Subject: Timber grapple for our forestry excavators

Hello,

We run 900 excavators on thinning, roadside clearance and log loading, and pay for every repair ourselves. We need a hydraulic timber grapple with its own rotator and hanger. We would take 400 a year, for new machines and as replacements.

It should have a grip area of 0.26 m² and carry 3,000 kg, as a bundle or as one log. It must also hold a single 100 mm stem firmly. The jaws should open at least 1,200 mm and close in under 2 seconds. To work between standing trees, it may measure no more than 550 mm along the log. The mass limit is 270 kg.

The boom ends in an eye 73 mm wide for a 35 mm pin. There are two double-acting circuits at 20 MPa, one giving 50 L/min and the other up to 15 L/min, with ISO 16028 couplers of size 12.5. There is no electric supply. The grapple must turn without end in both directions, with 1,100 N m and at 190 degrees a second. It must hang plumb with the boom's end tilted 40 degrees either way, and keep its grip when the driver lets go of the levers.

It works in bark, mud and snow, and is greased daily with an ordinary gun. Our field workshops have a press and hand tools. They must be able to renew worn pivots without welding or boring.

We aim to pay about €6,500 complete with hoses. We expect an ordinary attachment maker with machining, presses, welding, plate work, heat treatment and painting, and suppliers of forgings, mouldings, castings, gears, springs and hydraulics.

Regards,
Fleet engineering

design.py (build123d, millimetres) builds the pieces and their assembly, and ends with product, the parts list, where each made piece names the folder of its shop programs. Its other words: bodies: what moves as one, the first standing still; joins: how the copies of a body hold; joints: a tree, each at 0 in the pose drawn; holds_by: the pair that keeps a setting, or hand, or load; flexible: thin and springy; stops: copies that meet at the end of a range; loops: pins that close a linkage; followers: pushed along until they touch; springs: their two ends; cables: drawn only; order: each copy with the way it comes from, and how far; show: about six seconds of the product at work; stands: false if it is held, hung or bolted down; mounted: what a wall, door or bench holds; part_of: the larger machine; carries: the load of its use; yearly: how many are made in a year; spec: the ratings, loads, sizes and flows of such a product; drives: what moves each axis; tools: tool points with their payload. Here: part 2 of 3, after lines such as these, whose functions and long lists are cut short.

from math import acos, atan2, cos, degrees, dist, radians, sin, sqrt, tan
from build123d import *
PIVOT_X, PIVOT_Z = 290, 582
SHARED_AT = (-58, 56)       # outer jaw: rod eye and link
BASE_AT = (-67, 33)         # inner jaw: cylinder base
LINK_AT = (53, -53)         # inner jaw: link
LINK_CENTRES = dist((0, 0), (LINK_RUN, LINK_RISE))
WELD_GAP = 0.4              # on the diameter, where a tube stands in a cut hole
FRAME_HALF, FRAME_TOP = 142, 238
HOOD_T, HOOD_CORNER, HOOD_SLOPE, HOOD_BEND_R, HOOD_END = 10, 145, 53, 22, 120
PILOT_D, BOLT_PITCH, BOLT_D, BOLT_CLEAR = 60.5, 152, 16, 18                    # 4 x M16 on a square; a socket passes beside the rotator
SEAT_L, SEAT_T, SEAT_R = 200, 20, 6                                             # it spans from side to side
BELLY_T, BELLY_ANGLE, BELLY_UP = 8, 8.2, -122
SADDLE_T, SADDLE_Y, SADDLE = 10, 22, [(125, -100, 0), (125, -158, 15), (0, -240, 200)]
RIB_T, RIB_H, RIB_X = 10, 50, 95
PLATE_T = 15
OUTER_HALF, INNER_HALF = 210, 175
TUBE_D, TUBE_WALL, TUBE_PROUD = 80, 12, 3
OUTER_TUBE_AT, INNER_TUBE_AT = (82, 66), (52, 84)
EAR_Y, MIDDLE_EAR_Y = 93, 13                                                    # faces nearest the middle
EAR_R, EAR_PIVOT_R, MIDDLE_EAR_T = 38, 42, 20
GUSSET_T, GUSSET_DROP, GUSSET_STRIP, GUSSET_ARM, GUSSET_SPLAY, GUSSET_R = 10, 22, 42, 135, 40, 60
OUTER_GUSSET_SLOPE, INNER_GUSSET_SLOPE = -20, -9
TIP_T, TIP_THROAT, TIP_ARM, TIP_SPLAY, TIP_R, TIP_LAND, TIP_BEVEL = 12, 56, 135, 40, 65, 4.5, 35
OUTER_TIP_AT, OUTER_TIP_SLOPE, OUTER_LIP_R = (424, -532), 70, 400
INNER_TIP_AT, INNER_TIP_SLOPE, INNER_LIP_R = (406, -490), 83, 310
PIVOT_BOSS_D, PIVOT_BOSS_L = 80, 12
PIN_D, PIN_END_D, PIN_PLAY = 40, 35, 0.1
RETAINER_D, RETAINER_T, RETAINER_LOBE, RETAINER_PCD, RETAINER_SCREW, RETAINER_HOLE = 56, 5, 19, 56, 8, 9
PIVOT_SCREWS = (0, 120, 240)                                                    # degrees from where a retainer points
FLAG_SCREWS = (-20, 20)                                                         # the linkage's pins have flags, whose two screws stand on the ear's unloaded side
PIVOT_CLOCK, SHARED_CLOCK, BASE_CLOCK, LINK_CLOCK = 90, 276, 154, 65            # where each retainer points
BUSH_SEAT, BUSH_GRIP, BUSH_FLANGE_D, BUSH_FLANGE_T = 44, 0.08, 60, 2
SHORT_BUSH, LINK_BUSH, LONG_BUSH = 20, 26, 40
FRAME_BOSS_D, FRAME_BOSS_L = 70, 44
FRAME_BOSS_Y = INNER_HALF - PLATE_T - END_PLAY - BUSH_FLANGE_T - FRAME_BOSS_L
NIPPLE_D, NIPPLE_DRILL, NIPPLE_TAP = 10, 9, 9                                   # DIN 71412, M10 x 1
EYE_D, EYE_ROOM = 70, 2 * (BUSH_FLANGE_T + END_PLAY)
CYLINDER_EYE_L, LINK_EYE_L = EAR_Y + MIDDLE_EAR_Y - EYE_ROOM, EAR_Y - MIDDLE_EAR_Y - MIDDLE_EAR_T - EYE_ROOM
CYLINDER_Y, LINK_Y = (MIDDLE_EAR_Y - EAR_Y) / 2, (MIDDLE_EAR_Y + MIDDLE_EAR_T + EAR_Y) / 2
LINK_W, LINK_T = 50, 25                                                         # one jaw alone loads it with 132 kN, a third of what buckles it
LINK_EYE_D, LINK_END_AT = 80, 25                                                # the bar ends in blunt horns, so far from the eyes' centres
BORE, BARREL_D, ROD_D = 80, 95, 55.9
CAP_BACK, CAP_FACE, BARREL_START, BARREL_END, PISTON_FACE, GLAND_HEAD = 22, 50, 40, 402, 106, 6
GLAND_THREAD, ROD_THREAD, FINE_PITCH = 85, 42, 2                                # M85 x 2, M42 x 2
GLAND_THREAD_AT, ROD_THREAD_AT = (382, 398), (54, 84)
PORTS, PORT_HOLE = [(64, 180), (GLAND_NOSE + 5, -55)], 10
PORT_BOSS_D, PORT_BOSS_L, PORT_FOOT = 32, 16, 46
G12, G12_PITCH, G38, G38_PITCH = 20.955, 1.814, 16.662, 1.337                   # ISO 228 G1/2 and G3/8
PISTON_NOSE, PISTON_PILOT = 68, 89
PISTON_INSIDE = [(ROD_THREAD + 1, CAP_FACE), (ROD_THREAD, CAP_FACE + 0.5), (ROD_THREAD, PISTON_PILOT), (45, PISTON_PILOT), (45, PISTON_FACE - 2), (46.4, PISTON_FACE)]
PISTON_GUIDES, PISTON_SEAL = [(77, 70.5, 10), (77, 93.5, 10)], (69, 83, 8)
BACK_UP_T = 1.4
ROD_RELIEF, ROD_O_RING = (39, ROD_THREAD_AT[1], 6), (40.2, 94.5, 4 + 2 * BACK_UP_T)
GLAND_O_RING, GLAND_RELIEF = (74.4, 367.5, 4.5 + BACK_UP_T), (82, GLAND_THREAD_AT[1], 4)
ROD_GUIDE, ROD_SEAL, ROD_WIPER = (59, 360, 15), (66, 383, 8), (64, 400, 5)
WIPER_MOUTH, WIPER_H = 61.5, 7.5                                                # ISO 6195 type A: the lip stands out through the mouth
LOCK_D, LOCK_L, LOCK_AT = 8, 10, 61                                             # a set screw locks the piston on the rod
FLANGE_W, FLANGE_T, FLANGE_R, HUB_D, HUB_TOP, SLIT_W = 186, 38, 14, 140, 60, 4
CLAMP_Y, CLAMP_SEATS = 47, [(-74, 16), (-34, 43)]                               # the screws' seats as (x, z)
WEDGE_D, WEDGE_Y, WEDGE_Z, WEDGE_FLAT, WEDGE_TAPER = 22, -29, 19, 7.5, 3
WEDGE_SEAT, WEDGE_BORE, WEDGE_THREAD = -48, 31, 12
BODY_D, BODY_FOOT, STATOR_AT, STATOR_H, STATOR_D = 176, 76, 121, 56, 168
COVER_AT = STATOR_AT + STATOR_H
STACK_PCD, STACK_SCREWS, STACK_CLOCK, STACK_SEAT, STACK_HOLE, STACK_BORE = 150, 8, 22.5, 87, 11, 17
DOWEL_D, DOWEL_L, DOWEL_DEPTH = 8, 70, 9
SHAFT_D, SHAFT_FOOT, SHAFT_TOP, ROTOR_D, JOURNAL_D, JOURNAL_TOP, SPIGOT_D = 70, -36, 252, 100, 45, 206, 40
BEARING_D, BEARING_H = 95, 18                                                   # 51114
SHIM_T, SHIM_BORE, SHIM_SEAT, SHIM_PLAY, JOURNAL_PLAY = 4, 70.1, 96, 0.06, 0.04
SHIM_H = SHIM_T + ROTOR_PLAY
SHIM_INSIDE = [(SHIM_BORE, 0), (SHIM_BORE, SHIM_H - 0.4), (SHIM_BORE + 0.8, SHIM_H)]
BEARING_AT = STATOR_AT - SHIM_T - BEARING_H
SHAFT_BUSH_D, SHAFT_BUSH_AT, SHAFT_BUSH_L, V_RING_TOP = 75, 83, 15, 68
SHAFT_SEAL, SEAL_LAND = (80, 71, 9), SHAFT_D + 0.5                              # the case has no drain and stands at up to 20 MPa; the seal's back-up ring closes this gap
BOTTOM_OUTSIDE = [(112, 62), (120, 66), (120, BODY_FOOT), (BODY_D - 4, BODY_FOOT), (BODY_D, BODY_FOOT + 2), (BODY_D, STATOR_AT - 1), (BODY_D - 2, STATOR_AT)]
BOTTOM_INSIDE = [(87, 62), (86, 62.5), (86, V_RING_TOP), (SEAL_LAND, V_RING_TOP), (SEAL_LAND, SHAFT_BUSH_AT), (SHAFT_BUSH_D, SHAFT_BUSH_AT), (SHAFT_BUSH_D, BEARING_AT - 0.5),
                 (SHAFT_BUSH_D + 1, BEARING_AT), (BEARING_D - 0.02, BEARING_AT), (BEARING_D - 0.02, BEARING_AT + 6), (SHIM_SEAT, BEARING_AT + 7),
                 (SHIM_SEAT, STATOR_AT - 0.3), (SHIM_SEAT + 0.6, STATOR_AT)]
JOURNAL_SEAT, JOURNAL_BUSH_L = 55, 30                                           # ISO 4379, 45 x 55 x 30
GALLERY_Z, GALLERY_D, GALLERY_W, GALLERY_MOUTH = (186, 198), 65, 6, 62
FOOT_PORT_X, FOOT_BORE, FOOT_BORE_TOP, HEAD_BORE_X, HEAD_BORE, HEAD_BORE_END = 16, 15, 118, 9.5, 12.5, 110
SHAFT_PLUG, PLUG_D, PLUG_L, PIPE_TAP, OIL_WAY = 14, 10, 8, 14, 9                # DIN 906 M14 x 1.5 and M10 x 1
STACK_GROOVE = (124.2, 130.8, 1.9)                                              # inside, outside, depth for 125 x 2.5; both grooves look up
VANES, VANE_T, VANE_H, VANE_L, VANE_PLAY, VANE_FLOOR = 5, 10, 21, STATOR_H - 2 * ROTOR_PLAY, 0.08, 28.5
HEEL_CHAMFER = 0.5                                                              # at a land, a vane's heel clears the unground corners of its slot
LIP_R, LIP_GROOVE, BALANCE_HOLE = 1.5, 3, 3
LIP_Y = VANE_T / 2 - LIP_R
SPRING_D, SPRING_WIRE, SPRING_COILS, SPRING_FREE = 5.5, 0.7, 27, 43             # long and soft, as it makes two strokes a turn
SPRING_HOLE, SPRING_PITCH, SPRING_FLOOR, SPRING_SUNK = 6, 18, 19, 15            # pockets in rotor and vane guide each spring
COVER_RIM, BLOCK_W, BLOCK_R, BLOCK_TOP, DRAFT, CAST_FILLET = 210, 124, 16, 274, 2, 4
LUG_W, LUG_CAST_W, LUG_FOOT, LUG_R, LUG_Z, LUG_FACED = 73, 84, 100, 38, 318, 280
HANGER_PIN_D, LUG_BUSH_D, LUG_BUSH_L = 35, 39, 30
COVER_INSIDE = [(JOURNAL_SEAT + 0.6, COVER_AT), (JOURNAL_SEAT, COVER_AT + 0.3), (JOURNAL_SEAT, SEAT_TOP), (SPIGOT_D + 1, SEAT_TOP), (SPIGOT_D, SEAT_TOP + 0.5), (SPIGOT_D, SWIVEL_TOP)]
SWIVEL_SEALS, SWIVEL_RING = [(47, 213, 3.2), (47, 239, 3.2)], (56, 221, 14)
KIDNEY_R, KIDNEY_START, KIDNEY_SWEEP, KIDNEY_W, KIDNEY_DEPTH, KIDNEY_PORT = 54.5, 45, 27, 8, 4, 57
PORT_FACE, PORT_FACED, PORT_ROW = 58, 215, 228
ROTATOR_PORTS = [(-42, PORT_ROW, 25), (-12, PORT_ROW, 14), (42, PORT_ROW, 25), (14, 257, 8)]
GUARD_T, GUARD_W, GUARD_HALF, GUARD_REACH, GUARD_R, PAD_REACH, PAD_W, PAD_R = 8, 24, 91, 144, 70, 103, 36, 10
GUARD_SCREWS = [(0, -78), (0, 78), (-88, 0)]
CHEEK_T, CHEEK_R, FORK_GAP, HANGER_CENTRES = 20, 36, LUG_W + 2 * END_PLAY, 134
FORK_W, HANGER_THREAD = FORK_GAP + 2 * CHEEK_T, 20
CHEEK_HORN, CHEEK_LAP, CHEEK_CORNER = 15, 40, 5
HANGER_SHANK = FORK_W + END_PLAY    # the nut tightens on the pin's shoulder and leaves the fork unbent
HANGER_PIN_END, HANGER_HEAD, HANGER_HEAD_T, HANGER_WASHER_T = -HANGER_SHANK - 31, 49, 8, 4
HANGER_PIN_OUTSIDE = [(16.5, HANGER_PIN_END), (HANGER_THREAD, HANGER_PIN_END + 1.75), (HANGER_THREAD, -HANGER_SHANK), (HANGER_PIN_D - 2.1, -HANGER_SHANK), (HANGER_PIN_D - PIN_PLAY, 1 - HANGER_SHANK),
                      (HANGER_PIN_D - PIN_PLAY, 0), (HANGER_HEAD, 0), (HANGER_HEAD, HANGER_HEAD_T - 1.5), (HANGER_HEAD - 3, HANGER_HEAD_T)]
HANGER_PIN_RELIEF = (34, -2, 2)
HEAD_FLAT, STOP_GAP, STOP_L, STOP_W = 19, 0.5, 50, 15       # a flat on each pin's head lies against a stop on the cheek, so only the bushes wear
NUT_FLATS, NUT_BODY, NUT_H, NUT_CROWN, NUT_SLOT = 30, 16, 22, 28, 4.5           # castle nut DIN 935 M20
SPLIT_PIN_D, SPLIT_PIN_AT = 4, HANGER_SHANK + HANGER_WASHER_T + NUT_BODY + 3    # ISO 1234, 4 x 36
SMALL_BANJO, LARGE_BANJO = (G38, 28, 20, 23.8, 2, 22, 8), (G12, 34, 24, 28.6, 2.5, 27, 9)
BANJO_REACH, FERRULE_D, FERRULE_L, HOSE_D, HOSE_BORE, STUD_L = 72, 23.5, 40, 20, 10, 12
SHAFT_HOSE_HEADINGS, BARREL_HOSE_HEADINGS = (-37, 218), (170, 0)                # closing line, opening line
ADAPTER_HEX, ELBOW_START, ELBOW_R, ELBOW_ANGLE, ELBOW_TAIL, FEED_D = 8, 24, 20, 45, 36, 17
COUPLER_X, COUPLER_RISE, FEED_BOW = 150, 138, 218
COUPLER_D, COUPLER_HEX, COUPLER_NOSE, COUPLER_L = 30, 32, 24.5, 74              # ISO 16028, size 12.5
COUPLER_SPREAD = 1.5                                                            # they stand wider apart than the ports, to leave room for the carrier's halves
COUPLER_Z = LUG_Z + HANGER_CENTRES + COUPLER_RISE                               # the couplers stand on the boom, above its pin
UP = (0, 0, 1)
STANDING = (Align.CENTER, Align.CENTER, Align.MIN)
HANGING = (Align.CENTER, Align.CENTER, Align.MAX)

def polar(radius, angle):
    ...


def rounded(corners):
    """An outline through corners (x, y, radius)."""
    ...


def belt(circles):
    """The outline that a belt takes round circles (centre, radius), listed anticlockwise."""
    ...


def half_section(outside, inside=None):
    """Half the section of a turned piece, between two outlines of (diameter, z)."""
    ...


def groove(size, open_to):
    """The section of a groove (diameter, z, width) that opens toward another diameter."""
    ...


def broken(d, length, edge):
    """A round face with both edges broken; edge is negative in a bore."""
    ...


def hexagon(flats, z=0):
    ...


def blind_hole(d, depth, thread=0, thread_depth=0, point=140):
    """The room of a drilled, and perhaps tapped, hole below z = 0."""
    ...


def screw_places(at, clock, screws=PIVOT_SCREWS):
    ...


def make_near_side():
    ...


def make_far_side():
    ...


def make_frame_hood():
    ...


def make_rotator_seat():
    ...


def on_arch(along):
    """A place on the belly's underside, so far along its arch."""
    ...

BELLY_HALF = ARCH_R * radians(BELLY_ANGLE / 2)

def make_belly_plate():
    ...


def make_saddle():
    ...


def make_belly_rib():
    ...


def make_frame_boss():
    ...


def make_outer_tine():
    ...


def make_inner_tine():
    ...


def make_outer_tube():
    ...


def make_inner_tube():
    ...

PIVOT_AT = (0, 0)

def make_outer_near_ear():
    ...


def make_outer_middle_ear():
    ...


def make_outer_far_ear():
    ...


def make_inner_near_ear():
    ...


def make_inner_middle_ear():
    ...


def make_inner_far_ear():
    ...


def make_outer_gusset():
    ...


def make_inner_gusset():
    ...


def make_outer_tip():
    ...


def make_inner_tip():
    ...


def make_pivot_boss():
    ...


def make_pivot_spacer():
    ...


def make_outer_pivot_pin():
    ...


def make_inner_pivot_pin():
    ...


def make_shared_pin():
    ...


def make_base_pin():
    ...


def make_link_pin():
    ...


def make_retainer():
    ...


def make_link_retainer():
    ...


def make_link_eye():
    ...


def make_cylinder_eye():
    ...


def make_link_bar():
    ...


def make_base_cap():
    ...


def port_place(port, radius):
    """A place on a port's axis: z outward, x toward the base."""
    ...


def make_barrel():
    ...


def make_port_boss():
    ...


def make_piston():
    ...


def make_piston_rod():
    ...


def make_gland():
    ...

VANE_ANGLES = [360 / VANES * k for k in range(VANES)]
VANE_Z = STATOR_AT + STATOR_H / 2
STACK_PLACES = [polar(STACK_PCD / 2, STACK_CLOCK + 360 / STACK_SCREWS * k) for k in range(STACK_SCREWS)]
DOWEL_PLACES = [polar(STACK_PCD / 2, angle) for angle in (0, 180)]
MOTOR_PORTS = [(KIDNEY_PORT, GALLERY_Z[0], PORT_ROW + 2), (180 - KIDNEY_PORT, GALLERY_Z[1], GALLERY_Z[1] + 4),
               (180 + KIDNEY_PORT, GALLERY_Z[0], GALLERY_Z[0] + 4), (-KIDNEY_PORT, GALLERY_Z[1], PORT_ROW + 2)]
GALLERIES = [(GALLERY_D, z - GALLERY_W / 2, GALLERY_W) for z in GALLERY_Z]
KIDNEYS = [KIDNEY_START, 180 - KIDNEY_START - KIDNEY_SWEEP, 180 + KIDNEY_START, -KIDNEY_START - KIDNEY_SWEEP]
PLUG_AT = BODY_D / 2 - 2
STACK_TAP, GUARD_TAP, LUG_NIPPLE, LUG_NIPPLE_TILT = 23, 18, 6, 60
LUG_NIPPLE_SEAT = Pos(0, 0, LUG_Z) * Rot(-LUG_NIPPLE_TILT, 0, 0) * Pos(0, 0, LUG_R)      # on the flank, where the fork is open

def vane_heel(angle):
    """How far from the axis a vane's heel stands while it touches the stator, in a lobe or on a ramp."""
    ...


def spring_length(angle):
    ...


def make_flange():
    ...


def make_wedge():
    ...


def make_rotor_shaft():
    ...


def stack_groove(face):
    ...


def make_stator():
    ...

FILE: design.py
def make_vane():
    with BuildPart() as vane:
        with BuildSketch():
            Rectangle(VANE_H - LIP_R, VANE_T, align=(Align.MIN, Align.CENTER))
            with Locations((VANE_H - LIP_R, LIP_Y), (VANE_H - LIP_R, -LIP_Y)):
                Circle(LIP_R)
            with Locations((VANE_H - LIP_GROOVE, 0)):
                Rectangle(LIP_GROOVE, 2 * (LIP_Y - LIP_R), align=(Align.MIN, Align.CENTER), mode=Mode.SUBTRACT)
        extrude(amount=VANE_L / 2, both=True)
        chamfer(vane.edges().filter_by(Axis.Z).group_by(Axis.X)[0], HEEL_CHAMFER)
        with Locations(Plane.YZ), GridLocations(0, SPRING_PITCH, 1, 3):
            Cylinder(SPRING_HOLE / 2, SPRING_SUNK, align=STANDING, mode=Mode.SUBTRACT)
            Cylinder(BALANCE_HOLE / 2, VANE_H, align=STANDING, mode=Mode.SUBTRACT)
    return vane.part


def make_shim():
    with BuildPart() as shim:
        revolve(half_section([(SHIM_SEAT - SHIM_PLAY, 0), (SHIM_SEAT - SHIM_PLAY, SHIM_H)], SHIM_INSIDE))
    return shim.part


def ring(inside, outside, height):
    with BuildPart() as part:
        revolve(groove((inside, 0, height), outside))
    return part.part


def make_lobe_spring():
    """A vane's spring as it sits while the vane is in a lobe."""
    return ring(SPRING_D - 2 * SPRING_WIRE, SPRING_D, spring_length(VANE_ANGLES[0]))


def make_land_spring():
    """The same spring as it sits while the vane is at a land."""
    return ring(SPRING_D - 2 * SPRING_WIRE, SPRING_D, spring_length(VANE_ANGLES[1]))


def make_bottom_cover():
    with BuildPart() as cover:
        revolve(half_section(BOTTOM_OUTSIDE, BOTTOM_INSIDE))
        revolve(groove(SHAFT_SEAL, SHAFT_D), mode=Mode.SUBTRACT)
        revolve(stack_groove(STATOR_AT), mode=Mode.SUBTRACT)
        with Locations((0, 0, STACK_SEAT)), Locations(STACK_PLACES):
            Hole(STACK_HOLE / 2)
            Cylinder(STACK_BORE / 2, STACK_SEAT, align=HANGING, mode=Mode.SUBTRACT)
        with Locations((0, 0, STATOR_AT)), Locations(DOWEL_PLACES):
            add(blind_hole(DOWEL_D, DOWEL_DEPTH), mode=Mode.SUBTRACT)
    return cover.part


def cover_casting(stock=0):
    """The top cover as cast: rim with the guard's pad, port block and lug, with stock on its joint face."""
    wider = stock * tan(radians(DRAFT))
    with BuildPart() as casting:
        with BuildSketch(Plane.XY.offset(COVER_AT - stock)) as foot:
            Circle(BODY_D / 2 + wider)
            with Locations((-PAD_REACH / 2, 0)):
                RectangleRounded(PAD_REACH + 2 * wider, PAD_W + 2 * wider, PAD_R + wider)
            fillet([v for v in foot.vertices() if v.X < 0 and abs(Vector(v).length - BODY_D / 2 - wider) < 0.01], CAST_FILLET - wider)
        extrude(amount=COVER_RIM - COVER_AT + stock, taper=DRAFT)
        with BuildSketch(Plane.XY.offset(COVER_RIM)):
            RectangleRounded(BLOCK_W, BLOCK_W, BLOCK_R)
        extrude(amount=BLOCK_TOP - COVER_RIM, taper=DRAFT)
        with BuildPart() as lug:
            extrude(Plane.YZ * belt([((-LUG_FOOT / 2, BLOCK_TOP), 0), ((LUG_FOOT / 2, BLOCK_TOP), 0), ((0, LUG_Z), LUG_R)]), LUG_CAST_W, both=True)
            with BuildSketch(Plane.XY.offset(BLOCK_TOP)):
                Rectangle(LUG_CAST_W, BLOCK_W)
            extrude(amount=LUG_FOOT, taper=DRAFT, mode=Mode.INTERSECT)
        for z, edge_r in ((COVER_RIM, CAST_FILLET / 3), (BLOCK_TOP, CAST_FILLET)):
            step = casting.faces().filter_by(Plane.XY).filter_by_position(Axis.Z, z - 0.1, z + 0.1)[0]
            rim = step.outer_wire().edges()
            fillet(step.inner_wires()[0].edges(), CAST_FILLET)
            fillet(rim, edge_r)
    return casting.part


def make_top_cover():
    underside = Plane((0, 0, COVER_AT), x_dir=(1, 0, 0), z_dir=(0, 0, -1))
    with BuildPart() as cover:
        add(cover_casting())
        with Locations((PORT_FACE, 0, PORT_FACED), (LUG_W / 2, 0, LUG_FACED), (-LUG_W / 2 - BODY_D, 0, LUG_FACED)):
            Box(BODY_D, BODY_D, BODY_D, align=(Align.MIN, Align.CENTER, Align.MIN), mode=Mode.SUBTRACT)
        revolve(half_section(COVER_INSIDE), mode=Mode.SUBTRACT)
        for size in [*GALLERIES, *SWIVEL_SEALS, SWIVEL_RING]:
            revolve(groove(size, SPIGOT_D - 1), mode=Mode.SUBTRACT)
        revolve(half_section(broken(LUG_BUSH_D, LUG_W, -1)).moved(Pos(-LUG_W / 2, 0, LUG_Z) * Rot(0, 90, 0)), Axis((0, 0, LUG_Z), (1, 0, 0)), mode=Mode.SUBTRACT)
        with Locations(LUG_NIPPLE_SEAT):
            Cylinder(LUG_NIPPLE / 2, LUG_R, align=HANGING, mode=Mode.SUBTRACT)
        with Locations(underside):
            with Locations(STACK_PLACES):
                add(blind_hole(8.5, STACK_TAP + 4, 10, STACK_TAP), mode=Mode.SUBTRACT)
            with Locations(DOWEL_PLACES):
                add(blind_hole(DOWEL_D, DOWEL_DEPTH), mode=Mode.SUBTRACT)
        with BuildSketch(Plane.XY.offset(COVER_AT)):
            for start in KIDNEYS:
                with BuildLine(mode=Mode.PRIVATE):
                    path = CenterArc((0, 0), KIDNEY_R, start, KIDNEY_SWEEP)
                SlotArc(path, KIDNEY_W)
        extrude(amount=KIDNEY_DEPTH, dir=UP, mode=Mode.SUBTRACT)
        for angle, gallery, top in MOTOR_PORTS:
            with Locations(Plane(polar(KIDNEY_R, angle) + (0, 0, COVER_AT), z_dir=(0, 0, -1))):
                add(blind_hole(OIL_WAY, top - COVER_AT), mode=Mode.SUBTRACT)
            with Locations(Plane(polar(BODY_D / 2, angle) + (0, 0, gallery), z_dir=polar(1, angle))):
                add(blind_hole(OIL_WAY, (BODY_D - GALLERY_MOUTH) / 2, PLUG_D, PLUG_L + 4, 118), mode=Mode.SUBTRACT)
        for y, z, end in ROTATOR_PORTS:
            with Locations(Plane((PORT_FACE, y, z), z_dir=(1, 0, 0))):
                add(blind_hole(FOOT_BORE, PIPE_TAP + 3, G38, PIPE_TAP), mode=Mode.SUBTRACT)
                add(blind_hole(OIL_WAY, PORT_FACE - end), mode=Mode.SUBTRACT)
        with Locations((0, 0, COVER_RIM)), Locations(GUARD_SCREWS):
            add(blind_hole(8.5, GUARD_TAP + 4, 10, GUARD_TAP), mode=Mode.SUBTRACT)
    return cover.part


def make_port_guard():
    def both_sides(half):
        return rounded(half + [(x, -y, radius) for x, y, radius in reversed(half)])
    inside = GUARD_HALF - GUARD_W
    with BuildPart() as guard:
        extrude(both_sides([(GUARD_REACH, GUARD_HALF, GUARD_R), (-BLOCK_W / 2, GUARD_HALF, 50), (-PAD_REACH, PAD_W, 50)]), GUARD_T, dir=UP)
        extrude(both_sides([(GUARD_REACH - GUARD_W, inside, GUARD_R - GUARD_W), (-inside, inside, BLOCK_R + CAST_FILLET)]), GUARD_T, dir=UP, mode=Mode.SUBTRACT)
        with Locations(GUARD_SCREWS):
            Hole(STACK_HOLE / 2)
    return guard.part


# ================================================================ hanger
def make_hanger_cheek():
    side, shoulder, end = FORK_W / 2 + CHEEK_HORN - CHEEK_CORNER, (HANGER_CENTRES - CHEEK_LAP) / 2, (HANGER_CENTRES + CHEEK_LAP) / 2 - CHEEK_CORNER
    with BuildPart() as cheek:
        with BuildSketch():
            add(belt([*[(at, CHEEK_CORNER) for at in ((side, shoulder), (side, end), (-side, end), (-side, shoulder))], ((0, 0), CHEEK_R)]))
            with Locations((0, HANGER_CENTRES / 2)), GridLocations(FORK_GAP + CHEEK_T, 0, 2, 1):
                Rectangle(CHEEK_T + WELD_GAP, CHEEK_LAP, align=(Align.CENTER, Align.MIN), mode=Mode.SUBTRACT)
        extrude(amount=CHEEK_T, dir=UP)
        Hole(HANGER_PIN_D / 2)
    return cheek.part


def make_hanger_pin():
    with BuildPart() as shaft:
        revolve(half_section(HANGER_PIN_OUTSIDE))
        revolve(groove(HANGER_PIN_RELIEF, PIN_D), mode=Mode.SUBTRACT)
        with Locations((0, HEAD_FLAT)):
            Box(HANGER_HEAD, HANGER_HEAD, HANGER_HEAD_T, align=(Align.CENTER, Align.MIN, Align.MIN), mode=Mode.SUBTRACT)
        with Locations((0, 0, -SPLIT_PIN_AT)):
            Cylinder(SPLIT_PIN_D / 2, HANGER_PIN_D, rotation=(0, 90, 0), mode=Mode.SUBTRACT)
    return shaft.part


def make_pin_stop():
    with BuildPart() as stop:
        with BuildSketch():
            RectangleRounded(STOP_L, STOP_W, 2, align=(Align.CENTER, Align.MIN))
        extrude(amount=HANGER_HEAD_T)
    return stop.part


# ================================================================ bought parts
def flanged_bush(length):
    with BuildPart() as bush:
        revolve(half_section([(BUSH_SEAT - 1, BUSH_FLANGE_T - length), (BUSH_SEAT + BUSH_GRIP, BUSH_FLANGE_T + 1 - length), (BUSH_SEAT + BUSH_GRIP, 0), (BUSH_FLANGE_D, 0), (BUSH_FLANGE_D, BUSH_FLANGE_T)],
                             [(PIN_D, BUSH_FLANGE_T - length), (PIN_D, BUSH_FLANGE_T - 1), (PIN_D + 2, BUSH_FLANGE_T)]))
    return bush.part


def plain_bush(bore, seat, length):
    with BuildPart() as bush:
        revolve(half_section(broken(seat + BUSH_GRIP, length, 0.5), broken(bore, length, -0.3)))
    return bush.part


def journal_bush():
    """Its lower end is square and lies flush in the motor's ceiling."""
    with BuildPart() as bush:
        revolve(half_section([(JOURNAL_SEAT + BUSH_GRIP, 0), *broken(JOURNAL_SEAT + BUSH_GRIP, JOURNAL_BUSH_L, 0.8)[2:]], broken(JOURNAL_D, JOURNAL_BUSH_L, -0.5)))
    return bush.part


def cap_screw(d, length):
    with BuildPart() as screw:
        Cylinder(d / 2, length, align=HANGING)
        Cylinder({10: 8, 16: 12}[d], d, align=STANDING)
        chamfer(screw.edges().sort_by(Axis.Z)[-1], d / 10)
        extrude(hexagon({10: 8, 16: 14}[d], d), -0.55 * d, mode=Mode.SUBTRACT)
    return screw.part


def button_screw():
    with BuildPart() as screw:
        revolve(half_section([(8, -16), (8, 0), (14, 0), (14, 0.7), (12.7, 1.8), (9.8, 3.4), (6, 4.4)]))
        extrude(hexagon(5, 4.4), -2.6, mode=Mode.SUBTRACT)
    return screw.part


def set_screw():
    with BuildPart() as screw:
        revolve(half_section([(LOCK_D - 1.2, -LOCK_L), (LOCK_D, 0.6 - LOCK_L), (LOCK_D, 0)]))
        extrude(hexagon(LOCK_D / 2), -3.9, mode=Mode.SUBTRACT)
    return screw.part


def hex_head(flats, height):
    """A hexagon with turned-off corners."""
    with BuildPart() as head:
        extrude(hexagon(flats), height)
        revolve(half_section(broken(1.16 * flats, height, 0.08 * flats)), mode=Mode.INTERSECT)
    return head.part


def hex_bolt():
    with BuildPart() as bolt:
        add(hex_head(24, 10))
        Cylinder(BOLT_D / 2, 70, align=HANGING)
    return bolt.part


def lock_nut(d, flats):
    with BuildPart() as nut:
        add(hex_head(flats, 0.9 * d))
        revolve(half_section([(0.94 * flats, 0.9 * d), (0.94 * flats, 1.1 * d), (0.8 * flats, 1.2 * d)]))
        Hole(d / 2)
    return nut.part


def castle_nut():
    with BuildPart() as nut:
        add(hex_head(NUT_FLATS, NUT_BODY))
        Cylinder(NUT_CROWN / 2, NUT_H, align=STANDING)
        Hole(HANGER_THREAD / 2)
        with Locations((0, 0, NUT_BODY)), PolarLocations(0, 3, angular_range=180):
            Box(NUT_FLATS, NUT_SLOT, NUT_H, align=STANDING, mode=Mode.SUBTRACT)
    return nut.part


def split_pin():
    """Its two legs are drawn as one, before they are spread"""
    with BuildPart() as pin_:
        Cylinder(SPLIT_PIN_D / 2 - 0.15, 36, align=HANGING)
        with Locations((0, 0, 2.4)):
            Torus(2.2, 1, rotation=(90, 0, 0))
    return pin_.part


def dowel():
    with BuildPart() as pin_:
        revolve(half_section(broken(DOWEL_D, DOWEL_L, 0.8)))
    return pin_.part


def nipple(d, flats):
    with BuildPart() as fitting:
        revolve(half_section([(d, -5.5), (d, 0), (6, 0), (6, 5), (4.6, 7), (6.5, 9), (6.5, 10), (4, 12)]))
        extrude(hexagon(flats), 3.5)
        with Locations((0, 0, 12)):
            Hole(1, 3)
    return fitting.part


def plug(d):
    with BuildPart() as screw:
        Cylinder(d / 2, PLUG_L, align=HANGING)
        extrude(hexagon(d / 2), -PLUG_L / 2, mode=Mode.SUBTRACT)
    return screw.part


def o_ring(bore, cord):
    with BuildPart() as seal:
        Torus((bore + cord) / 2, cord / 2)
    return seal.part


def lip_seal(size, runs_on):
    """A seal that fills its groove (diameter, z, width), with a lip drawn into the face that it runs on."""
    d, z, width = size
    lip, heel = runs_on + 0.12 * (runs_on - d), runs_on - 0.08 * (runs_on - d)
    with BuildPart() as seal:
        revolve(half_section([(d, 0.1), (d, width - 0.1)], [(heel, 0.1), (lip, 0.4 * width), (lip, 0.6 * width), (heel, width - 0.1)]))
    return seal.part


def wiper():
    d, z, width = ROD_WIPER
    with BuildPart() as seal:
        revolve(half_section([(d, 0.1), (d, width - 0.1), (WIPER_MOUTH - 1, width - 0.1), (ROD_D + 1.6, WIPER_H)], [(ROD_D + 1, 0.1), (ROD_D + 1, width - 0.5), (ROD_D - 0.8, WIPER_H)]))
    return seal.part


def v_ring():
    height = V_RING_TOP - HUB_TOP
    with BuildPart() as seal:
        revolve(half_section([(80, 0), (80, 4), (74, 5), (81, height - 0.6), (80, height + 0.2)], [(SHAFT_D - 0.6, 0), (SHAFT_D - 0.6, 5.5)]))
    return seal.part


def thrust_washer(bore, balls):
    """One half of the 51114; the housing washer carries the balls."""
    with BuildPart() as half:
        revolve(groove((bore, 0, 5.2), BEARING_D))
        if balls:
            with Locations((0, 0, 8.8)), PolarLocations((BEARING_D + SHAFT_D) / 4, 24):
                Sphere(4)
    return half.part


def banjo(size):
    thread, d, height = size[:3]
    with BuildPart() as fitting:
        Cylinder(d / 2, height, align=STANDING)
        with Locations(Plane.YZ), Locations((0, height / 2)):
            Cylinder(8, BANJO_REACH, align=STANDING)
            with Locations((0, 0, BANJO_REACH)):
                Cylinder(FERRULE_D / 2, FERRULE_L, align=HANGING)
            Cylinder(HOSE_BORE / 2, BANJO_REACH, align=STANDING, mode=Mode.SUBTRACT)
        Hole(thread / 2 + 0.15)
        revolve(groove((thread + 6, 4, height - 8), thread), mode=Mode.SUBTRACT)
    return fitting.part


def banjo_grip(size):
    return size[2] + 2 * size[4]


def banjo_bolt(size):
    thread, flats, head = size[0], *size[5:]
    with BuildPart() as bolt:
        add(hex_head(flats, head))
        Cylinder(thread / 2, banjo_grip(size) + STUD_L, align=HANGING)
        Cylinder(HOSE_BORE / 2, banjo_grip(size) + STUD_L, align=HANGING, mode=Mode.SUBTRACT)
        with Locations((0, 0, -banjo_grip(size) / 2)):
            Cylinder(OIL_WAY / 2, flats, rotation=(0, 90, 0), mode=Mode.SUBTRACT)
    return bolt.part


def bonded_seal(size):
    return ring(size[0] + 0.1, size[3], size[4])


def adapter():
    with BuildPart() as fitting:
        add(hex_head(SMALL_BANJO[5], ADAPTER_HEX))
        revolve(half_section([(G38, -STUD_L - SMALL_BANJO[4]), (G38, ADAPTER_HEX + STUD_L)]))
        Hole(OIL_WAY / 2)
    return fitting.part


ELBOW_END = Pos(ELBOW_R, 0, ELBOW_START) * Rot(0, ELBOW_ANGLE, 0) * Pos(-ELBOW_R, 0, 0)


def elbow():
    """A crimped hose end with a swivel nut; it bends toward +x."""
    with BuildPart() as fitting:
        add(hex_head(SMALL_BANJO[5], 17))
        Cylinder(6.5, ELBOW_START, align=STANDING)
        Hole(OIL_WAY / 2)
        Cylinder(G38 / 2, STUD_L - 2, align=STANDING, mode=Mode.SUBTRACT)
        revolve(fitting.faces().sort_by(Axis.Z)[-1], Axis((ELBOW_R, 0, ELBOW_START), (0, 1, 0)), ELBOW_ANGLE)
        with Locations(ELBOW_END):
            add(ferrule())
    return fitting.part


def ferrule():
    with BuildPart() as sleeve_:
        revolve(half_section([(13, 0), (13, 5), (21, 6), (21, ELBOW_TAIL)], [(OIL_WAY, 0), (OIL_WAY, ELBOW_TAIL)]))
    return sleeve_.part


def coupler():
    with BuildPart() as fitting:
        revolve(half_section([(21, 0), (21, 28), (COUPLER_D, 28), (COUPLER_D, 56), (COUPLER_NOSE, 56), (COUPLER_NOSE, COUPLER_L)], [(OIL_WAY, 0), (OIL_WAY, COUPLER_L)]))
        with Locations((0, 0, 32)):
            add(hex_head(COUPLER_HEX, 12) - Cylinder(OIL_WAY / 2, COUPLER_L, mode=Mode.PRIVATE))
    return fitting.part


# ================================================================ places
FRAME = Pos(0, 0, PIVOT_Z)
SIDE = Location(Plane.XZ.offset(-FRAME_HALF))
BELLY = FRAME * Pos(0, 0, BELLY_UP)
ROTATOR = Pos(0, 0, PIVOT_Z + FRAME_TOP)
OUTER = Location(Plane((PIVOT_X, 0, PIVOT_Z), x_dir=(1, 0, 0), z_dir=(0, -1, 0)))
INNER = Location(Plane((-PIVOT_X, 0, PIVOT_Z), x_dir=(-1, 0, 0), z_dir=(0, 1, 0)))
SHARED_PIN, BASE_PIN, LINK_PIN = [(jaw * Pos(*at)).position for jaw, at in ((OUTER, SHARED_AT), (INNER, BASE_AT), (INNER, LINK_AT))]
ROD_WAY = (SHARED_PIN - BASE_PIN).normalized()
CYLINDER = Location(Plane(BASE_PIN + (0, CYLINDER_Y, 0), x_dir=ROD_WAY.cross(Vector(0, 1, 0)), z_dir=ROD_WAY))

LINK = Location(Plane((SHARED_PIN + LINK_PIN) / 2 + (0, LINK_Y, 0), x_dir=SHARED_PIN - LINK_PIN, z_dir=(0, -1, 0)))
LOWER_FORK = ROTATOR * Pos(0, 0, LUG_Z) * Location(Plane.YZ)
UPPER_FORK = ROTATOR * Pos(0, 0, LUG_Z + HANGER_CENTRES) * Location(Plane.XZ) * Rot(0, 0, 180)
OVER, ROUND = Rot(180, 0, 0), Rot(0, 0, 180)


def seat(jaw, at, z, clock, way):
    """Where a retainer sits on a jaw, facing along or against the jaw's z."""
    return jaw * Pos(*at, z) * Rot(0, 0, clock) * (OVER if way < 0 else Pos())


def crosswise(at, slope):
    """The place of a plate that spans a jaw, with its y at a slope."""
    return Location(Plane(Vector(at), x_dir=UP, z_dir=polar(1, slope + 90)))


def gusset_place(tube_at, slope):
    return crosswise(tube_at, slope) * Pos(0, sqrt((TUBE_D / 2) ** 2 - GUSSET_DROP ** 2), -GUSSET_DROP - GUSSET_T)


def mouths(place, length):
    """Both ends of a sleeve, facing outward."""
    return [place * OVER, place * Pos(0, 0, length)]


def banjo_stack(port, size):
    """Seal, banjo, seal and bolt on a port."""
    return [port, port * Pos(0, 0, size[4]), port * Pos(0, 0, size[4] + size[2]), port * Pos(0, 0, banjo_grip(size))]


PIVOT_SEATS = [seat(jaw, PIVOT_AT, way * (half + PIVOT_BOSS_L), PIVOT_CLOCK, way) for jaw, half, ways in ((OUTER, OUTER_HALF, (1, -1)), (INNER, INNER_HALF, (-1, 1))) for way in ways]
SEATS = [*PIVOT_SEATS, seat(OUTER, SHARED_AT, EAR_Y + PLATE_T, SHARED_CLOCK, 1), seat(INNER, BASE_AT, MIDDLE_EAR_Y + MIDDLE_EAR_T, BASE_CLOCK, 1), seat(INNER, LINK_AT, EAR_Y + PLATE_T, LINK_CLOCK, 1)]
LINKAGE_SEATS = SEATS[len(PIVOT_SEATS):]
SEAT_SCREWS = [PIVOT_SCREWS] * len(PIVOT_SEATS) + [FLAG_SCREWS] * len(LINKAGE_SEATS)
FRAME_BOSSES = [jaw * flip * Pos(0, 0, FRAME_BOSS_Y) for jaw in (OUTER, INNER) for flip in (Pos(), OVER)]
LINK_EYES = [LINK * turn * Pos(-LINK_CENTRES / 2, 0, -LINK_EYE_L / 2) for turn in (Pos(), ROUND)]
CYLINDER_EYES = [Location(Plane(at + (0, CYLINDER_Y - CYLINDER_EYE_L / 2, 0), x_dir=ROD_WAY * way, z_dir=(0, 1, 0))) for at, way in ((BASE_PIN, 1), (SHARED_PIN, -1))]
EYE_NIPPLES = [place * Pos(-d / 2, 0, length / 2) * Rot(0, -90, 0) for places, d, length in ((LINK_EYES, LINK_EYE_D, LINK_EYE_L), (CYLINDER_EYES, EYE_D, CYLINDER_EYE_L)) for place in places]
PORT_BOSSES = [CYLINDER * port_place(port, PORT_FOOT) for port in PORTS]
BARREL_BANJOS = [banjo_stack(boss * Pos(0, 0, PORT_BOSS_L) * Rot(0, 0, heading), LARGE_BANJO) for boss, heading in zip(PORT_BOSSES, BARREL_HOSE_HEADINGS)]
SHAFT_BANJOS = [banjo_stack(ROTATOR * Pos(x, 0, SHAFT_FOOT) * Rot(0, 0, heading) * OVER, SMALL_BANJO) for x, heading in zip((FOOT_PORT_X, -FOOT_PORT_X), SHAFT_HOSE_HEADINGS)]
FEED_PORTS = [ROTATOR * Location(Plane((PORT_FACE, y, z), x_dir=UP, z_dir=(1, 0, 0))) for y, z, end in ROTATOR_PORTS]
ELBOWS = [port * Pos(0, 0, SMALL_BANJO[4] + ADAPTER_HEX + 2) for port in FEED_PORTS]
COUPLERS = [ROTATOR * Pos(COUPLER_X - (z - PORT_ROW), COUPLER_SPREAD * y, COUPLER_Z) for y, z, end in ROTATOR_PORTS]
BOLT_PLACES = [ROTATOR * Pos(0, 0, FLANGE_T) * place for place in GridLocations(BOLT_PITCH, BOLT_PITCH, 2, 2).local_locations]
CLAMPS = [ROTATOR * Pos(x, CLAMP_Y, z) * Rot(0, -90, 0) for x, z in CLAMP_SEATS]
WEDGE = ROTATOR * Location(Plane((0, WEDGE_Y, WEDGE_Z), x_dir=(0, 1, 0), z_dir=(1, 0, 0)))
WEDGE_NUT_SEAT = WEDGE * Pos(0, 0, WEDGE_SEAT) * OVER
FORKS = (LOWER_FORK, UPPER_FORK)
PIN_HEADS = [fork * Pos(0, 0, FORK_W / 2) for fork in FORKS]
SPLIT_PINS = [head * Pos(NUT_CROWN / 2 + 0.5, 0, -SPLIT_PIN_AT) * Rot(0, 90, 0) for head in PIN_HEADS]
DISC_T, DISCS = 1.5, 4
SPRING_SEATS = [[ROTATOR * Rot(0, 0, angle) * Pos(SPRING_FLOOR, 0, VANE_Z + k * SPRING_PITCH) * Rot(0, 90, 0) for k in (-1, 0, 1)] for angle in VANE_ANGLES]
LOBE_VANES, LAND_VANES = (0, 2, 3), (1, 4)

if __name__ == "__main__":
    outer_tine, inner_tine, frame_boss, pivot_boss, spacer = make_outer_tine(), make_inner_tine(), make_frame_boss(), make_pivot_boss(), make_pivot_spacer()
    outer_pin, inner_pin, retainer, link_retainer, retainer_screw = make_outer_pivot_pin(), make_inner_pivot_pin(), make_retainer(), make_link_retainer(), button_screw()
    link_eye, cylinder_eye, port_boss = make_link_eye(), make_cylinder_eye(), make_port_boss()
    saddle, belly_rib, pin_stop, hanger_split_pin = make_saddle(), make_belly_rib(), make_pin_stop(), split_pin()
    short_bush, link_bush, long_bush, lug_bush = flanged_bush(SHORT_BUSH), flanged_bush(LINK_BUSH), flanged_bush(LONG_BUSH), plain_bush(HANGER_PIN_D, LUG_BUSH_D, LUG_BUSH_L)
    vane, lobe_spring, land_spring = make_vane(), make_lobe_spring(), make_land_spring()
    cheek, hanger_pin, hanger_washer, hanger_nut = make_hanger_cheek(), make_hanger_pin(), ring(21, 60, HANGER_WASHER_T), castle_nut()
    grease_nipple, dowel_pin, gallery_plug, stack_ring = nipple(NIPPLE_D, 11), dowel(), plug(PLUG_D), o_ring(125, 2.5)
    piston_guide, swivel_seal = ring(PISTON_GUIDES[0][0], BORE - 0.06, 9.7), lip_seal(SWIVEL_SEALS[0], SPIGOT_D)
    rod_back_up = ring(ROD_O_RING[0], PISTON_INSIDE[3][0], BACK_UP_T)
    stack_screw, guard_screw = cap_screw(10, 110), cap_screw(10, 20)
    flange_bolt, flange_washer, disc_spring = hex_bolt(), ring(17, 30, 3), ring(12.2, 28, DISC_T)
    small_seal, small_banjo, small_bolt = bonded_seal(SMALL_BANJO), banjo(SMALL_BANJO), banjo_bolt(SMALL_BANJO)
    large_seal, large_banjo, large_bolt = bonded_seal(LARGE_BANJO), banjo(LARGE_BANJO), banjo_bolt(LARGE_BANJO)
    port_adapter, hose_elbow, quick_coupler = adapter(), elbow(), coupler()
    assembly = Compound(children=[
        FRAME * ROUND * SIDE * make_near_side(),  # Near side-1
        FRAME * SIDE * make_far_side(),  # Far side-1
        ROTATOR * Pos(0, 0, -HOOD_T) * make_frame_hood(),  # Frame hood-1
        ROTATOR * Pos(0, 0, -HOOD_T - SEAT_T) * make_rotator_seat(),  # Rotator seat-1
        BELLY * on_arch(-BELLY_HALF) * make_belly_plate(),  # Belly plate-1
        *[FRAME * turn * Location(Plane.XZ.offset(SADDLE_Y)) * saddle for turn in (Pos(), ROUND)],  # Saddle
        *[BELLY * on_arch(x) * Pos(-RIB_T / 2, 0, BELLY_T) * Location(Plane.YZ) * belly_rib for x in (-RIB_X, RIB_X)],  # Belly rib
        *[place * frame_boss for place in FRAME_BOSSES],  # Frame boss
        *[mouth * short_bush for place in FRAME_BOSSES for mouth in mouths(place, FRAME_BOSS_L)],  # Short bush
        *[OUTER * Pos(0, 0, z) * outer_tine for z in (OUTER_HALF - PLATE_T, -OUTER_HALF)],  # Outer tine
        OUTER * Pos(*OUTER_TUBE_AT) * make_outer_tube(),  # Outer tube-1
        OUTER * Pos(0, 0, EAR_Y) * make_outer_near_ear(),  # Outer near ear-1
        OUTER * Pos(0, 0, -MIDDLE_EAR_Y - MIDDLE_EAR_T) * make_outer_middle_ear(),  # Outer middle ear-1
        OUTER * Pos(0, 0, -EAR_Y - PLATE_T) * make_outer_far_ear(),  # Outer far ear-1
        OUTER * gusset_place(OUTER_TUBE_AT, OUTER_GUSSET_SLOPE) * make_outer_gusset(),  # Outer gusset-1
        OUTER * crosswise(OUTER_TIP_AT, OUTER_TIP_SLOPE) * Pos(0, 0, -TIP_T / 2) * make_outer_tip(),  # Outer tip-1
        *[OUTER * flip * Pos(0, 0, INNER_HALF - PLATE_T) * spacer for flip in (Pos(), OVER)],  # Pivot spacer
        *[INNER * Pos(0, 0, z) * inner_tine for z in (-INNER_HALF, INNER_HALF - PLATE_T)],  # Inner tine
        INNER * Pos(*INNER_TUBE_AT) * make_inner_tube(),  # Inner tube-1
        INNER * Pos(0, 0, -EAR_Y - PLATE_T) * make_inner_near_ear(),  # Inner near ear-1
        INNER * Pos(0, 0, MIDDLE_EAR_Y) * make_inner_middle_ear(),  # Inner middle ear-1
        INNER * Pos(0, 0, EAR_Y) * make_inner_far_ear(),  # Inner far ear-1
        INNER * gusset_place(INNER_TUBE_AT, INNER_GUSSET_SLOPE) * make_inner_gusset(),  # Inner gusset-1
        INNER * crosswise(INNER_TIP_AT, INNER_TIP_SLOPE) * Pos(0, 0, -TIP_T / 2) * make_inner_tip(),  # Inner tip-1
        *[place * Pos(0, 0, -PIVOT_BOSS_L) * pivot_boss for place in PIVOT_SEATS],  # Pivot boss
        *[place * outer_pin for place in SEATS[:2]],  # Outer pivot pin
        *[place * inner_pin for place in SEATS[2:4]],  # Inner pivot pin
        SEATS[4] * make_shared_pin(),  # Shared pin-1
        SEATS[5] * make_base_pin(),  # Base pin-1
        SEATS[6] * make_link_pin(),  # Link pin-1
        *[place * retainer for place in PIVOT_SEATS],  # Retainer
        *[place * link_retainer for place in LINKAGE_SEATS],  # Link retainer
        *[place * Pos(at + (0, 0, RETAINER_T)) * retainer_screw for place, screws in zip(SEATS, SEAT_SCREWS) for at in screw_places(PIVOT_AT, 0, screws)],  # Retainer screw
        *[place * Pos(0, 0, RETAINER_T) * grease_nipple for place in PIVOT_SEATS],  # Grease nipple
        *[place * grease_nipple for place in EYE_NIPPLES],  # Grease nipple
        LINK * Pos(0, 0, -LINK_T / 2) * make_link_bar(),  # Link bar-1
        *[place * link_eye for place in LINK_EYES],  # Link eye
        *[mouth * link_bush for place in LINK_EYES for mouth in mouths(place, LINK_EYE_L)],  # Link bush
        *[place * cylinder_eye for place in CYLINDER_EYES],  # Cylinder eye
        *[mouth * long_bush for place in CYLINDER_EYES for mouth in mouths(place, CYLINDER_EYE_L)],  # Long bush
        CYLINDER * make_base_cap(),  # Base cap-1
        CYLINDER * make_barrel(),  # Barrel-1
        *[place * port_boss for place in PORT_BOSSES],  # Port boss
        CYLINDER * make_gland(),  # Gland-1
        CYLINDER * Pos(0, 0, GLAND_O_RING[1] + (GLAND_O_RING[2] - BACK_UP_T) / 2) * o_ring(74, 3.5),  # Gland ring-1
        CYLINDER * Pos(0, 0, GLAND_O_RING[1] + GLAND_O_RING[2] - BACK_UP_T) * ring(GLAND_O_RING[0], BORE, BACK_UP_T),  # Gland back-up ring-1
        CYLINDER * Pos(0, 0, ROD_GUIDE[1] + 0.1) * ring(ROD_D + 0.06, ROD_GUIDE[0], ROD_GUIDE[2] - 0.2),  # Rod guide-1
        CYLINDER * Pos(0, 0, ROD_SEAL[1]) * lip_seal(ROD_SEAL, ROD_D),  # Rod seal-1
        CYLINDER * Pos(0, 0, ROD_WIPER[1]) * wiper(),  # Wiper-1
        CYLINDER * make_piston_rod(),  # Piston rod-1
        CYLINDER * Pos(0, 0, ROD_O_RING[1] + ROD_O_RING[2] / 2) * o_ring(39.5, 3),  # Rod ring-1
        *[CYLINDER * Pos(0, 0, ROD_O_RING[1] + z) * rod_back_up for z in (0, ROD_O_RING[2] - BACK_UP_T)],  # Rod back-up ring
        CYLINDER * make_piston(),  # Piston-1
        CYLINDER * Pos(ROD_THREAD / 2 + LOCK_L, 0, LOCK_AT) * Rot(0, 90, 0) * set_screw(),  # Piston lock screw-1
        *[CYLINDER * Pos(0, 0, z + 0.15) * piston_guide for d, z, width in PISTON_GUIDES],  # Piston guide
        CYLINDER * Pos(0, 0, PISTON_SEAL[1]) * lip_seal(PISTON_SEAL, BORE),  # Piston seal-1
        *[stack[k] * large_seal for stack in BARREL_BANJOS for k in (0, 2)],  # Large bonded seal
        *[stack[1] * large_banjo for stack in BARREL_BANJOS],  # Large banjo
        *[stack[3] * large_bolt for stack in BARREL_BANJOS],  # Large banjo bolt
        *[stack[k] * small_seal for stack in SHAFT_BANJOS for k in (0, 2)],  # Small bonded seal
        *[stack[1] * small_banjo for stack in SHAFT_BANJOS],  # Small banjo
        *[stack[3] * small_bolt for stack in SHAFT_BANJOS],  # Small banjo bolt
        ROTATOR * make_flange(),  # Flange-1
        *[place * flange_washer for place in BOLT_PLACES],  # Flange washer
        *[place * Pos(0, 0, 3) * flange_bolt for place in BOLT_PLACES],  # Flange bolt
        CLAMPS[0] * cap_screw(16, 100),  # Long clamp screw-1
        CLAMPS[1] * cap_screw(16, 60),  # Short clamp screw-1
        WEDGE * make_wedge(),  # Wedge-1
        *[WEDGE_NUT_SEAT * Pos(0, 0, k * DISC_T) * disc_spring for k in range(DISCS)],  # Conical washer
        WEDGE_NUT_SEAT * Pos(0, 0, DISCS * DISC_T) * lock_nut(WEDGE_THREAD, 18),  # Wedge nut-1
        ROTATOR * make_rotor_shaft(),  # Rotor shaft-1
        ROTATOR * Pos(HEAD_BORE_X, 0, SHAFT_TOP) * plug(SHAFT_PLUG),  # Shaft plug-1
        *[ROTATOR * Rot(0, 0, angle) * Pos(vane_heel(angle), 0, VANE_Z) * vane for angle in VANE_ANGLES],  # Vane
        *[place * lobe_spring for k in LOBE_VANES for place in SPRING_SEATS[k]],  # Lobe spring
        *[place * land_spring for k in LAND_VANES for place in SPRING_SEATS[k]],  # Land spring
        ROTATOR * Pos(0, 0, STATOR_AT - SHIM_T) * make_shim(),  # Shim-1
        ROTATOR * Pos(0, 0, BEARING_AT + BEARING_H) * OVER * thrust_washer(SHAFT_D, False),  # Shaft washer-1
        ROTATOR * Pos(0, 0, BEARING_AT) * thrust_washer(SHAFT_D + 2, True),  # Thrust bearing-1
        ROTATOR * Pos(0, 0, HUB_TOP) * v_ring(),  # V ring-1
        ROTATOR * make_bottom_cover(),  # Bottom cover-1
        ROTATOR * Pos(0, 0, SHAFT_BUSH_AT) * plain_bush(SHAFT_D, SHAFT_BUSH_D, SHAFT_BUSH_L),  # Shaft bush-1
        ROTATOR * Pos(0, 0, SHAFT_SEAL[1]) * lip_seal(SHAFT_SEAL, SHAFT_D),  # Shaft seal-1
        ROTATOR * Pos(0, 0, STATOR_AT) * make_stator(),  # Stator-1
        *[ROTATOR * Pos(0, 0, z - STACK_GROOVE[2] / 2) * stack_ring for z in (STATOR_AT, COVER_AT)],  # Stack ring
        *[ROTATOR * Pos(at + (0, 0, VANE_Z - DOWEL_L / 2)) * dowel_pin for at in DOWEL_PLACES],  # Dowel
        ROTATOR * make_top_cover(),  # Top cover-1
        ROTATOR * Pos(0, 0, COVER_AT) * journal_bush(),  # Journal bush-1
        *[ROTATOR * Pos(0, 0, z) * swivel_seal for d, z, width in SWIVEL_SEALS],  # Swivel seal
        *[ROTATOR * Rot(0, 0, angle) * Pos(PLUG_AT, 0, gallery) * Rot(0, 90, 0) * gallery_plug for angle, gallery, top in MOTOR_PORTS],  # Gallery plug
        *[ROTATOR * Pos(at + (0, 0, STACK_SEAT)) * OVER * stack_screw for at in STACK_PLACES],  # Stack screw
        *[LOWER_FORK * flip * Pos(0, 0, LUG_W / 2 - LUG_BUSH_L) * lug_bush for flip in (Pos(), OVER)],  # Lug bush
        ROTATOR * LUG_NIPPLE_SEAT * nipple(LUG_NIPPLE, 7),  # Lug nipple-1
        ROTATOR * Pos(0, 0, COVER_RIM) * make_port_guard(),  # Port guard-1
        *[ROTATOR * Pos(*at, COVER_RIM + GUARD_T) * guard_screw for at in GUARD_SCREWS],  # Guard screw
        *[port * small_seal for port in FEED_PORTS],  # Small bonded seal
        *[port * Pos(0, 0, SMALL_BANJO[4]) * port_adapter for port in FEED_PORTS],  # Port adapter
        *[place * hose_elbow for place in ELBOWS],  # Hose elbow
        *[place * quick_coupler for place in COUPLERS],  # Quick coupler
        *[fork * Pos(0, 0, z) * cheek for fork in FORKS for z in (FORK_GAP / 2, -FORK_W / 2)],  # Hanger cheek
        *[head * Pos(0, HEAD_FLAT + STOP_GAP) * pin_stop for head in PIN_HEADS],  # Pin stop
        *[head * hanger_pin for head in PIN_HEADS],  # Hanger pin
        *[head * OVER * Pos(0, 0, HANGER_SHANK) * hanger_washer for head in PIN_HEADS],  # Hanger washer
        *[head * OVER * Pos(0, 0, HANGER_SHANK + HANGER_WASHER_T) * hanger_nut for head in PIN_HEADS],  # Hanger nut
        *[place * hanger_split_pin for place in SPLIT_PINS],  # Split pin
        UPPER_FORK * Pos(0, 0, -LUG_W / 2) * plain_bush(HANGER_PIN_D, 55, LUG_W),  # Boom bush-1
    ])


# ================================================================ product
BLACK, YELLOW, ZINC = "#1b1b1d paint", "#eab012 paint", "zinc steel"
S355, QUENCHED, ALLOY = "structural steel S355", "wear steel 450 HB", "alloy steel 42CrMo4"
X, Y, Z = Vector(1, 0, 0), Vector(0, 1, 0), Vector(UP)
PRESSURE, THRUST, JAW_TORQUE, ROTATOR_TORQUE, RATED_KG = 200, 100000, 4000000, 1100, 3000       # bar, N, N mm, N m, kg


def copies(name, first=1, last=None):
    return [f"{name}-{k}" for k in range(first, (last or first) + 1)]


def ones(*names):
    return [f"{name}-1" for name in names]


def made(material, finish, *names, **more):
    return {name: {"folder": name.lower().replace(" ", "_"), "material": material, "finish": finish, **more} for name in names}


def bought(name, material, finish, grams, *threads):
    return {"bought": name, "material": material, "finish": finish, "grams": grams, **({"threads": list(threads)} if threads else {})}


def thread(male, d, pitch, start, end):
    return {"male": male, "d": d, "pitch": pitch, "from": [0, 0, start], "to": [0, 0, end]}


def put(names, way=None, travel=60, **more):
    names = [names] if isinstance(names, str) else names
    return {"put": names, **({"from": way, "travel": travel} if way else {}), **more}


def each(names, ways, travel=60, **more):
    return [put(name, way, travel, **more) for name, way in zip(names, ways)]


def facing(place):
    return Plane(place).z_dir


def retained(k):
    """The retainer on seat k, with its screws."""
    plates = [*copies("Retainer", 1, len(PIVOT_SEATS)), *copies("Link retainer", 1, len(LINKAGE_SEATS))]
    before = sum(len(screws) for screws in SEAT_SCREWS[:k - 1])
    return [plates[k - 1], *copies("Retainer screw", before + 1, before + len(SEAT_SCREWS[k - 1]))]


def pinning(pin_name, k, travel, *sideways):
    """A pin, its retainer, which may have to come from the side, and the screws."""
    way = facing(SEATS[k - 1])
    return [put(pin_name, way, travel), put(retained(k)[0], path=[way * 12, *sideways]), put(retained(k)[1:], way, 22)]


FRAME_WELDS = [*ones("Near side", "Far side", "Frame hood", "Rotator seat", "Belly plate"), *copies("Saddle", 1, 2), *copies("Belly rib", 1, 2), *copies("Frame boss", 1, 4)]
OUTER_WELDS = [*copies("Outer tine", 1, 2), *ones("Outer tube", "Outer near ear", "Outer middle ear", "Outer far ear", "Outer gusset", "Outer tip"), *copies("Pivot spacer", 1, 2), *copies("Pivot boss", 1, 2)]
INNER_WELDS = [*copies("Inner tine", 1, 2), *ones("Inner tube", "Inner near ear", "Inner middle ear", "Inner far ear", "Inner gusset", "Inner tip"), *copies("Pivot boss", 3, 4)]
FRAME_SET = [*FRAME_WELDS, *copies("Short bush", 1, 8)]
OUTER_SET = [*OUTER_WELDS, *copies("Outer pivot pin", 1, 2), "Shared pin-1", *retained(1), *retained(2), *retained(5)]
LINK_SET = ["Link bar-1", *copies("Link eye", 1, 2), *copies("Link bush", 1, 4), *copies("Grease nipple", 5, 6)]
ROD_SET = [*ones("Piston rod", "Rod ring", "Piston", "Piston seal", "Piston lock screw"), *copies("Rod back-up ring", 1, 2), *copies("Piston guide", 1, 2), "Cylinder eye-2", *copies("Long bush", 3, 4), "Grease nipple-8"]
SPRINGS = [copies("Lobe spring", 3 * LOBE_VANES.index(k) + 1, 3 * LOBE_VANES.index(k) + 3) if k in LOBE_VANES else
           copies("Land spring", 3 * LAND_VANES.index(k) + 1, 3 * LAND_VANES.index(k) + 3) for k in range(VANES)]


def jaw_welds(jaw, first_boss):
    tube, tines = f"{jaw} tube-1", copies(f"{jaw} tine", 1, 2)
    return [*[[f"{jaw} {part}-1", tube, "weld"] for part in ("near ear", "middle ear", "far ear", "gusset")],
            *[[f"{jaw} {place} ear-1", f"{jaw} gusset-1", "weld"] for place in ("near", "middle", "far")],
            *[[f"{jaw} {part}-1", tine, "weld"] for part in ("tube", "gusset", "tip") for tine in tines],
            *[[f"Pivot boss-{first_boss + k}", tine, "weld"] for k, tine in enumerate(tines)]]


def jaw_steps(jaw, first_boss, outward):
    return [put(f"{jaw} tube-1"), *each(ones(f"{jaw} middle ear", f"{jaw} near ear", f"{jaw} far ear"), (Y, -Y, Y), 260),
            *each(copies(f"{jaw} tine", 1, 2), (-Y, Y)), put(f"{jaw} gusset-1", outward, 500), put(f"{jaw} tip-1", -Z, 200),
            *each(copies("Pivot boss", first_boss, first_boss + 1), (-Y, Y))]


def banjo_steps(k, *sideways):
    """A jaw hose's end on the cylinder's port k."""
    way = facing(PORT_BOSSES[k - 1])
    return [put(f"Large bonded seal-{2 * k - 1}", way, 20), put(f"Large banjo-{k}", path=[way * 8, *sideways]), put(f"Large bonded seal-{2 * k}", way, 20), put(f"Large banjo bolt-{k}", way, 160)]


def hanger_pinning(k):
    way = facing(PIN_HEADS[k - 1])
    return [put(f"Hanger pin-{k}", way, 150), put(f"Hanger washer-{k}", -way), put(f"Hanger nut-{k}", -way), put(f"Split pin-{k}", facing(SPLIT_PINS[k - 1]), 45)]


def hose_end(stack, size):
    place = stack[1] * Pos(BANJO_REACH, 0, size[2] / 2)
    return place.position, Plane(place).x_dir


def jaw_hose(k, loop):
    """A hose from the shaft's foot to the barrel, through a loop that rolls as the barrel moves."""
    (start, out), (end, back) = hose_end(SHAFT_BANJOS[k], SMALL_BANJO), hose_end(BARREL_BANJOS[k], LARGE_BANJO)
    return {"d": HOSE_D, "finish": "black rubber", "through": [["frame", start, out], *[[body, Vector(at) + Z * PIVOT_Z, way] for body, at, way in loop], ["barrel", end, -back]]}


def flow(*ports):
    """An oil way between two ports, from just behind their fittings."""
    start, end = [(port * Pos(0, 0, -PIPE_TAP - 1)).position for port in ports]
    return {"of": "hydraulic oil", "bar": PRESSURE, "in": start, "out": end, "bore": 7}


def feed_hose(elbow_place, coupler_place):
    start = elbow_place * ELBOW_END * Pos(0, 0, ELBOW_TAIL)
    bow = (start.position + coupler_place.position) / 2 + X * FEED_BOW
    return {"d": FEED_D, "finish": "black rubber", "through": [["housing", start.position, facing(start)], ["hanger", bow, Z], ["boom", coupler_place.position, Z]]}


product = {
    "name": "Timber grapple with rotator",
    "yearly": 400,
    "part_of": "forestry excavator",
    "stands": False,
    "mounted": ["Boom bush-1", *copies("Quick coupler", 1, 4)],
    "pieces": {
        **made(S355, BLACK, "Near side", "Far side", "Frame hood", "Rotator seat", "Belly plate", "Saddle", "Belly rib", "Frame boss", "Link bar", "Link eye", "Cylinder eye", "Base cap", "Port boss",
               "Port guard", "Hanger cheek", "Pin stop"),
        **made(S355, YELLOW, "Outer tube", "Outer far ear", "Outer gusset", "Pivot spacer", "Pivot boss", "Inner tube", "Inner near ear", "Inner far ear", "Inner gusset"),
        **made(QUENCHED, YELLOW, "Outer tine", "Inner tine", "Outer near ear", "Outer middle ear", "Inner middle ear", "Outer tip", "Inner tip"),
        **made(ALLOY, ZINC, "Outer pivot pin", "Inner pivot pin", "Shared pin", "Base pin", "Link pin", "Hanger pin", "Wedge"),
        **made(S355, ZINC, "Retainer", "Link retainer"),
        **made(S355, BLACK, "Barrel", threads=[thread(False, GLAND_THREAD, FINE_PITCH, GLAND_THREAD_AT[0], BARREL_END)]),
        **made("ductile iron", BLACK, "Gland", threads=[thread(True, GLAND_THREAD, FINE_PITCH, *GLAND_THREAD_AT)]),
        **made("steel C45", "steel", "Piston", threads=[thread(False, ROD_THREAD, FINE_PITCH, CAP_FACE, PISTON_PILOT)]),
        **made(ALLOY, "chrome", "Piston rod", threads=[thread(True, ROD_THREAD, FINE_PITCH, *ROD_THREAD_AT)]),
        **made("steel C45", BLACK, "Flange", "Bottom cover"),
        **made(ALLOY, BLACK, "Stator"),
        **made(ALLOY, "steel", "Rotor shaft", "Shim"),
        **made("tool steel O1", "steel", "Vane"),
        **made("spring steel", "steel", "Lobe spring", "Land spring"),      # one spring, fifteen times, at its two fitted lengths
        **made("ductile iron", BLACK, "Top cover"),
        "Short bush": bought("wrapped flanged bush 40 x 44 x 20", "phosphor bronze", "bronze", 70),
        "Link bush": bought("wrapped flanged bush 40 x 44 x 26", "phosphor bronze", "bronze", 85),
        "Long bush": bought("wrapped flanged bush 40 x 44 x 40", "phosphor bronze", "bronze", 115),
        "Lug bush": bought("wrapped bush 35 x 39 x 30", "phosphor bronze", "bronze", 60),
        "Shaft bush": bought("wrapped bush 70 x 75 x 15", "phosphor bronze", "bronze", 75),
        "Journal bush": bought("solid bush ISO 4379, 45 x 55 x 30", "phosphor bronze", "bronze", 205),
        "Boom bush": bought("boom eye bush 35 x 55 x 73", "phosphor bronze", "bronze", 900),
        "Thrust bearing": bought("thrust ball bearing 51114", "bearing steel 100Cr6", "steel", 220),
        "Shaft washer": bought("thrust ball bearing 51114", "bearing steel 100Cr6", "steel", 130),
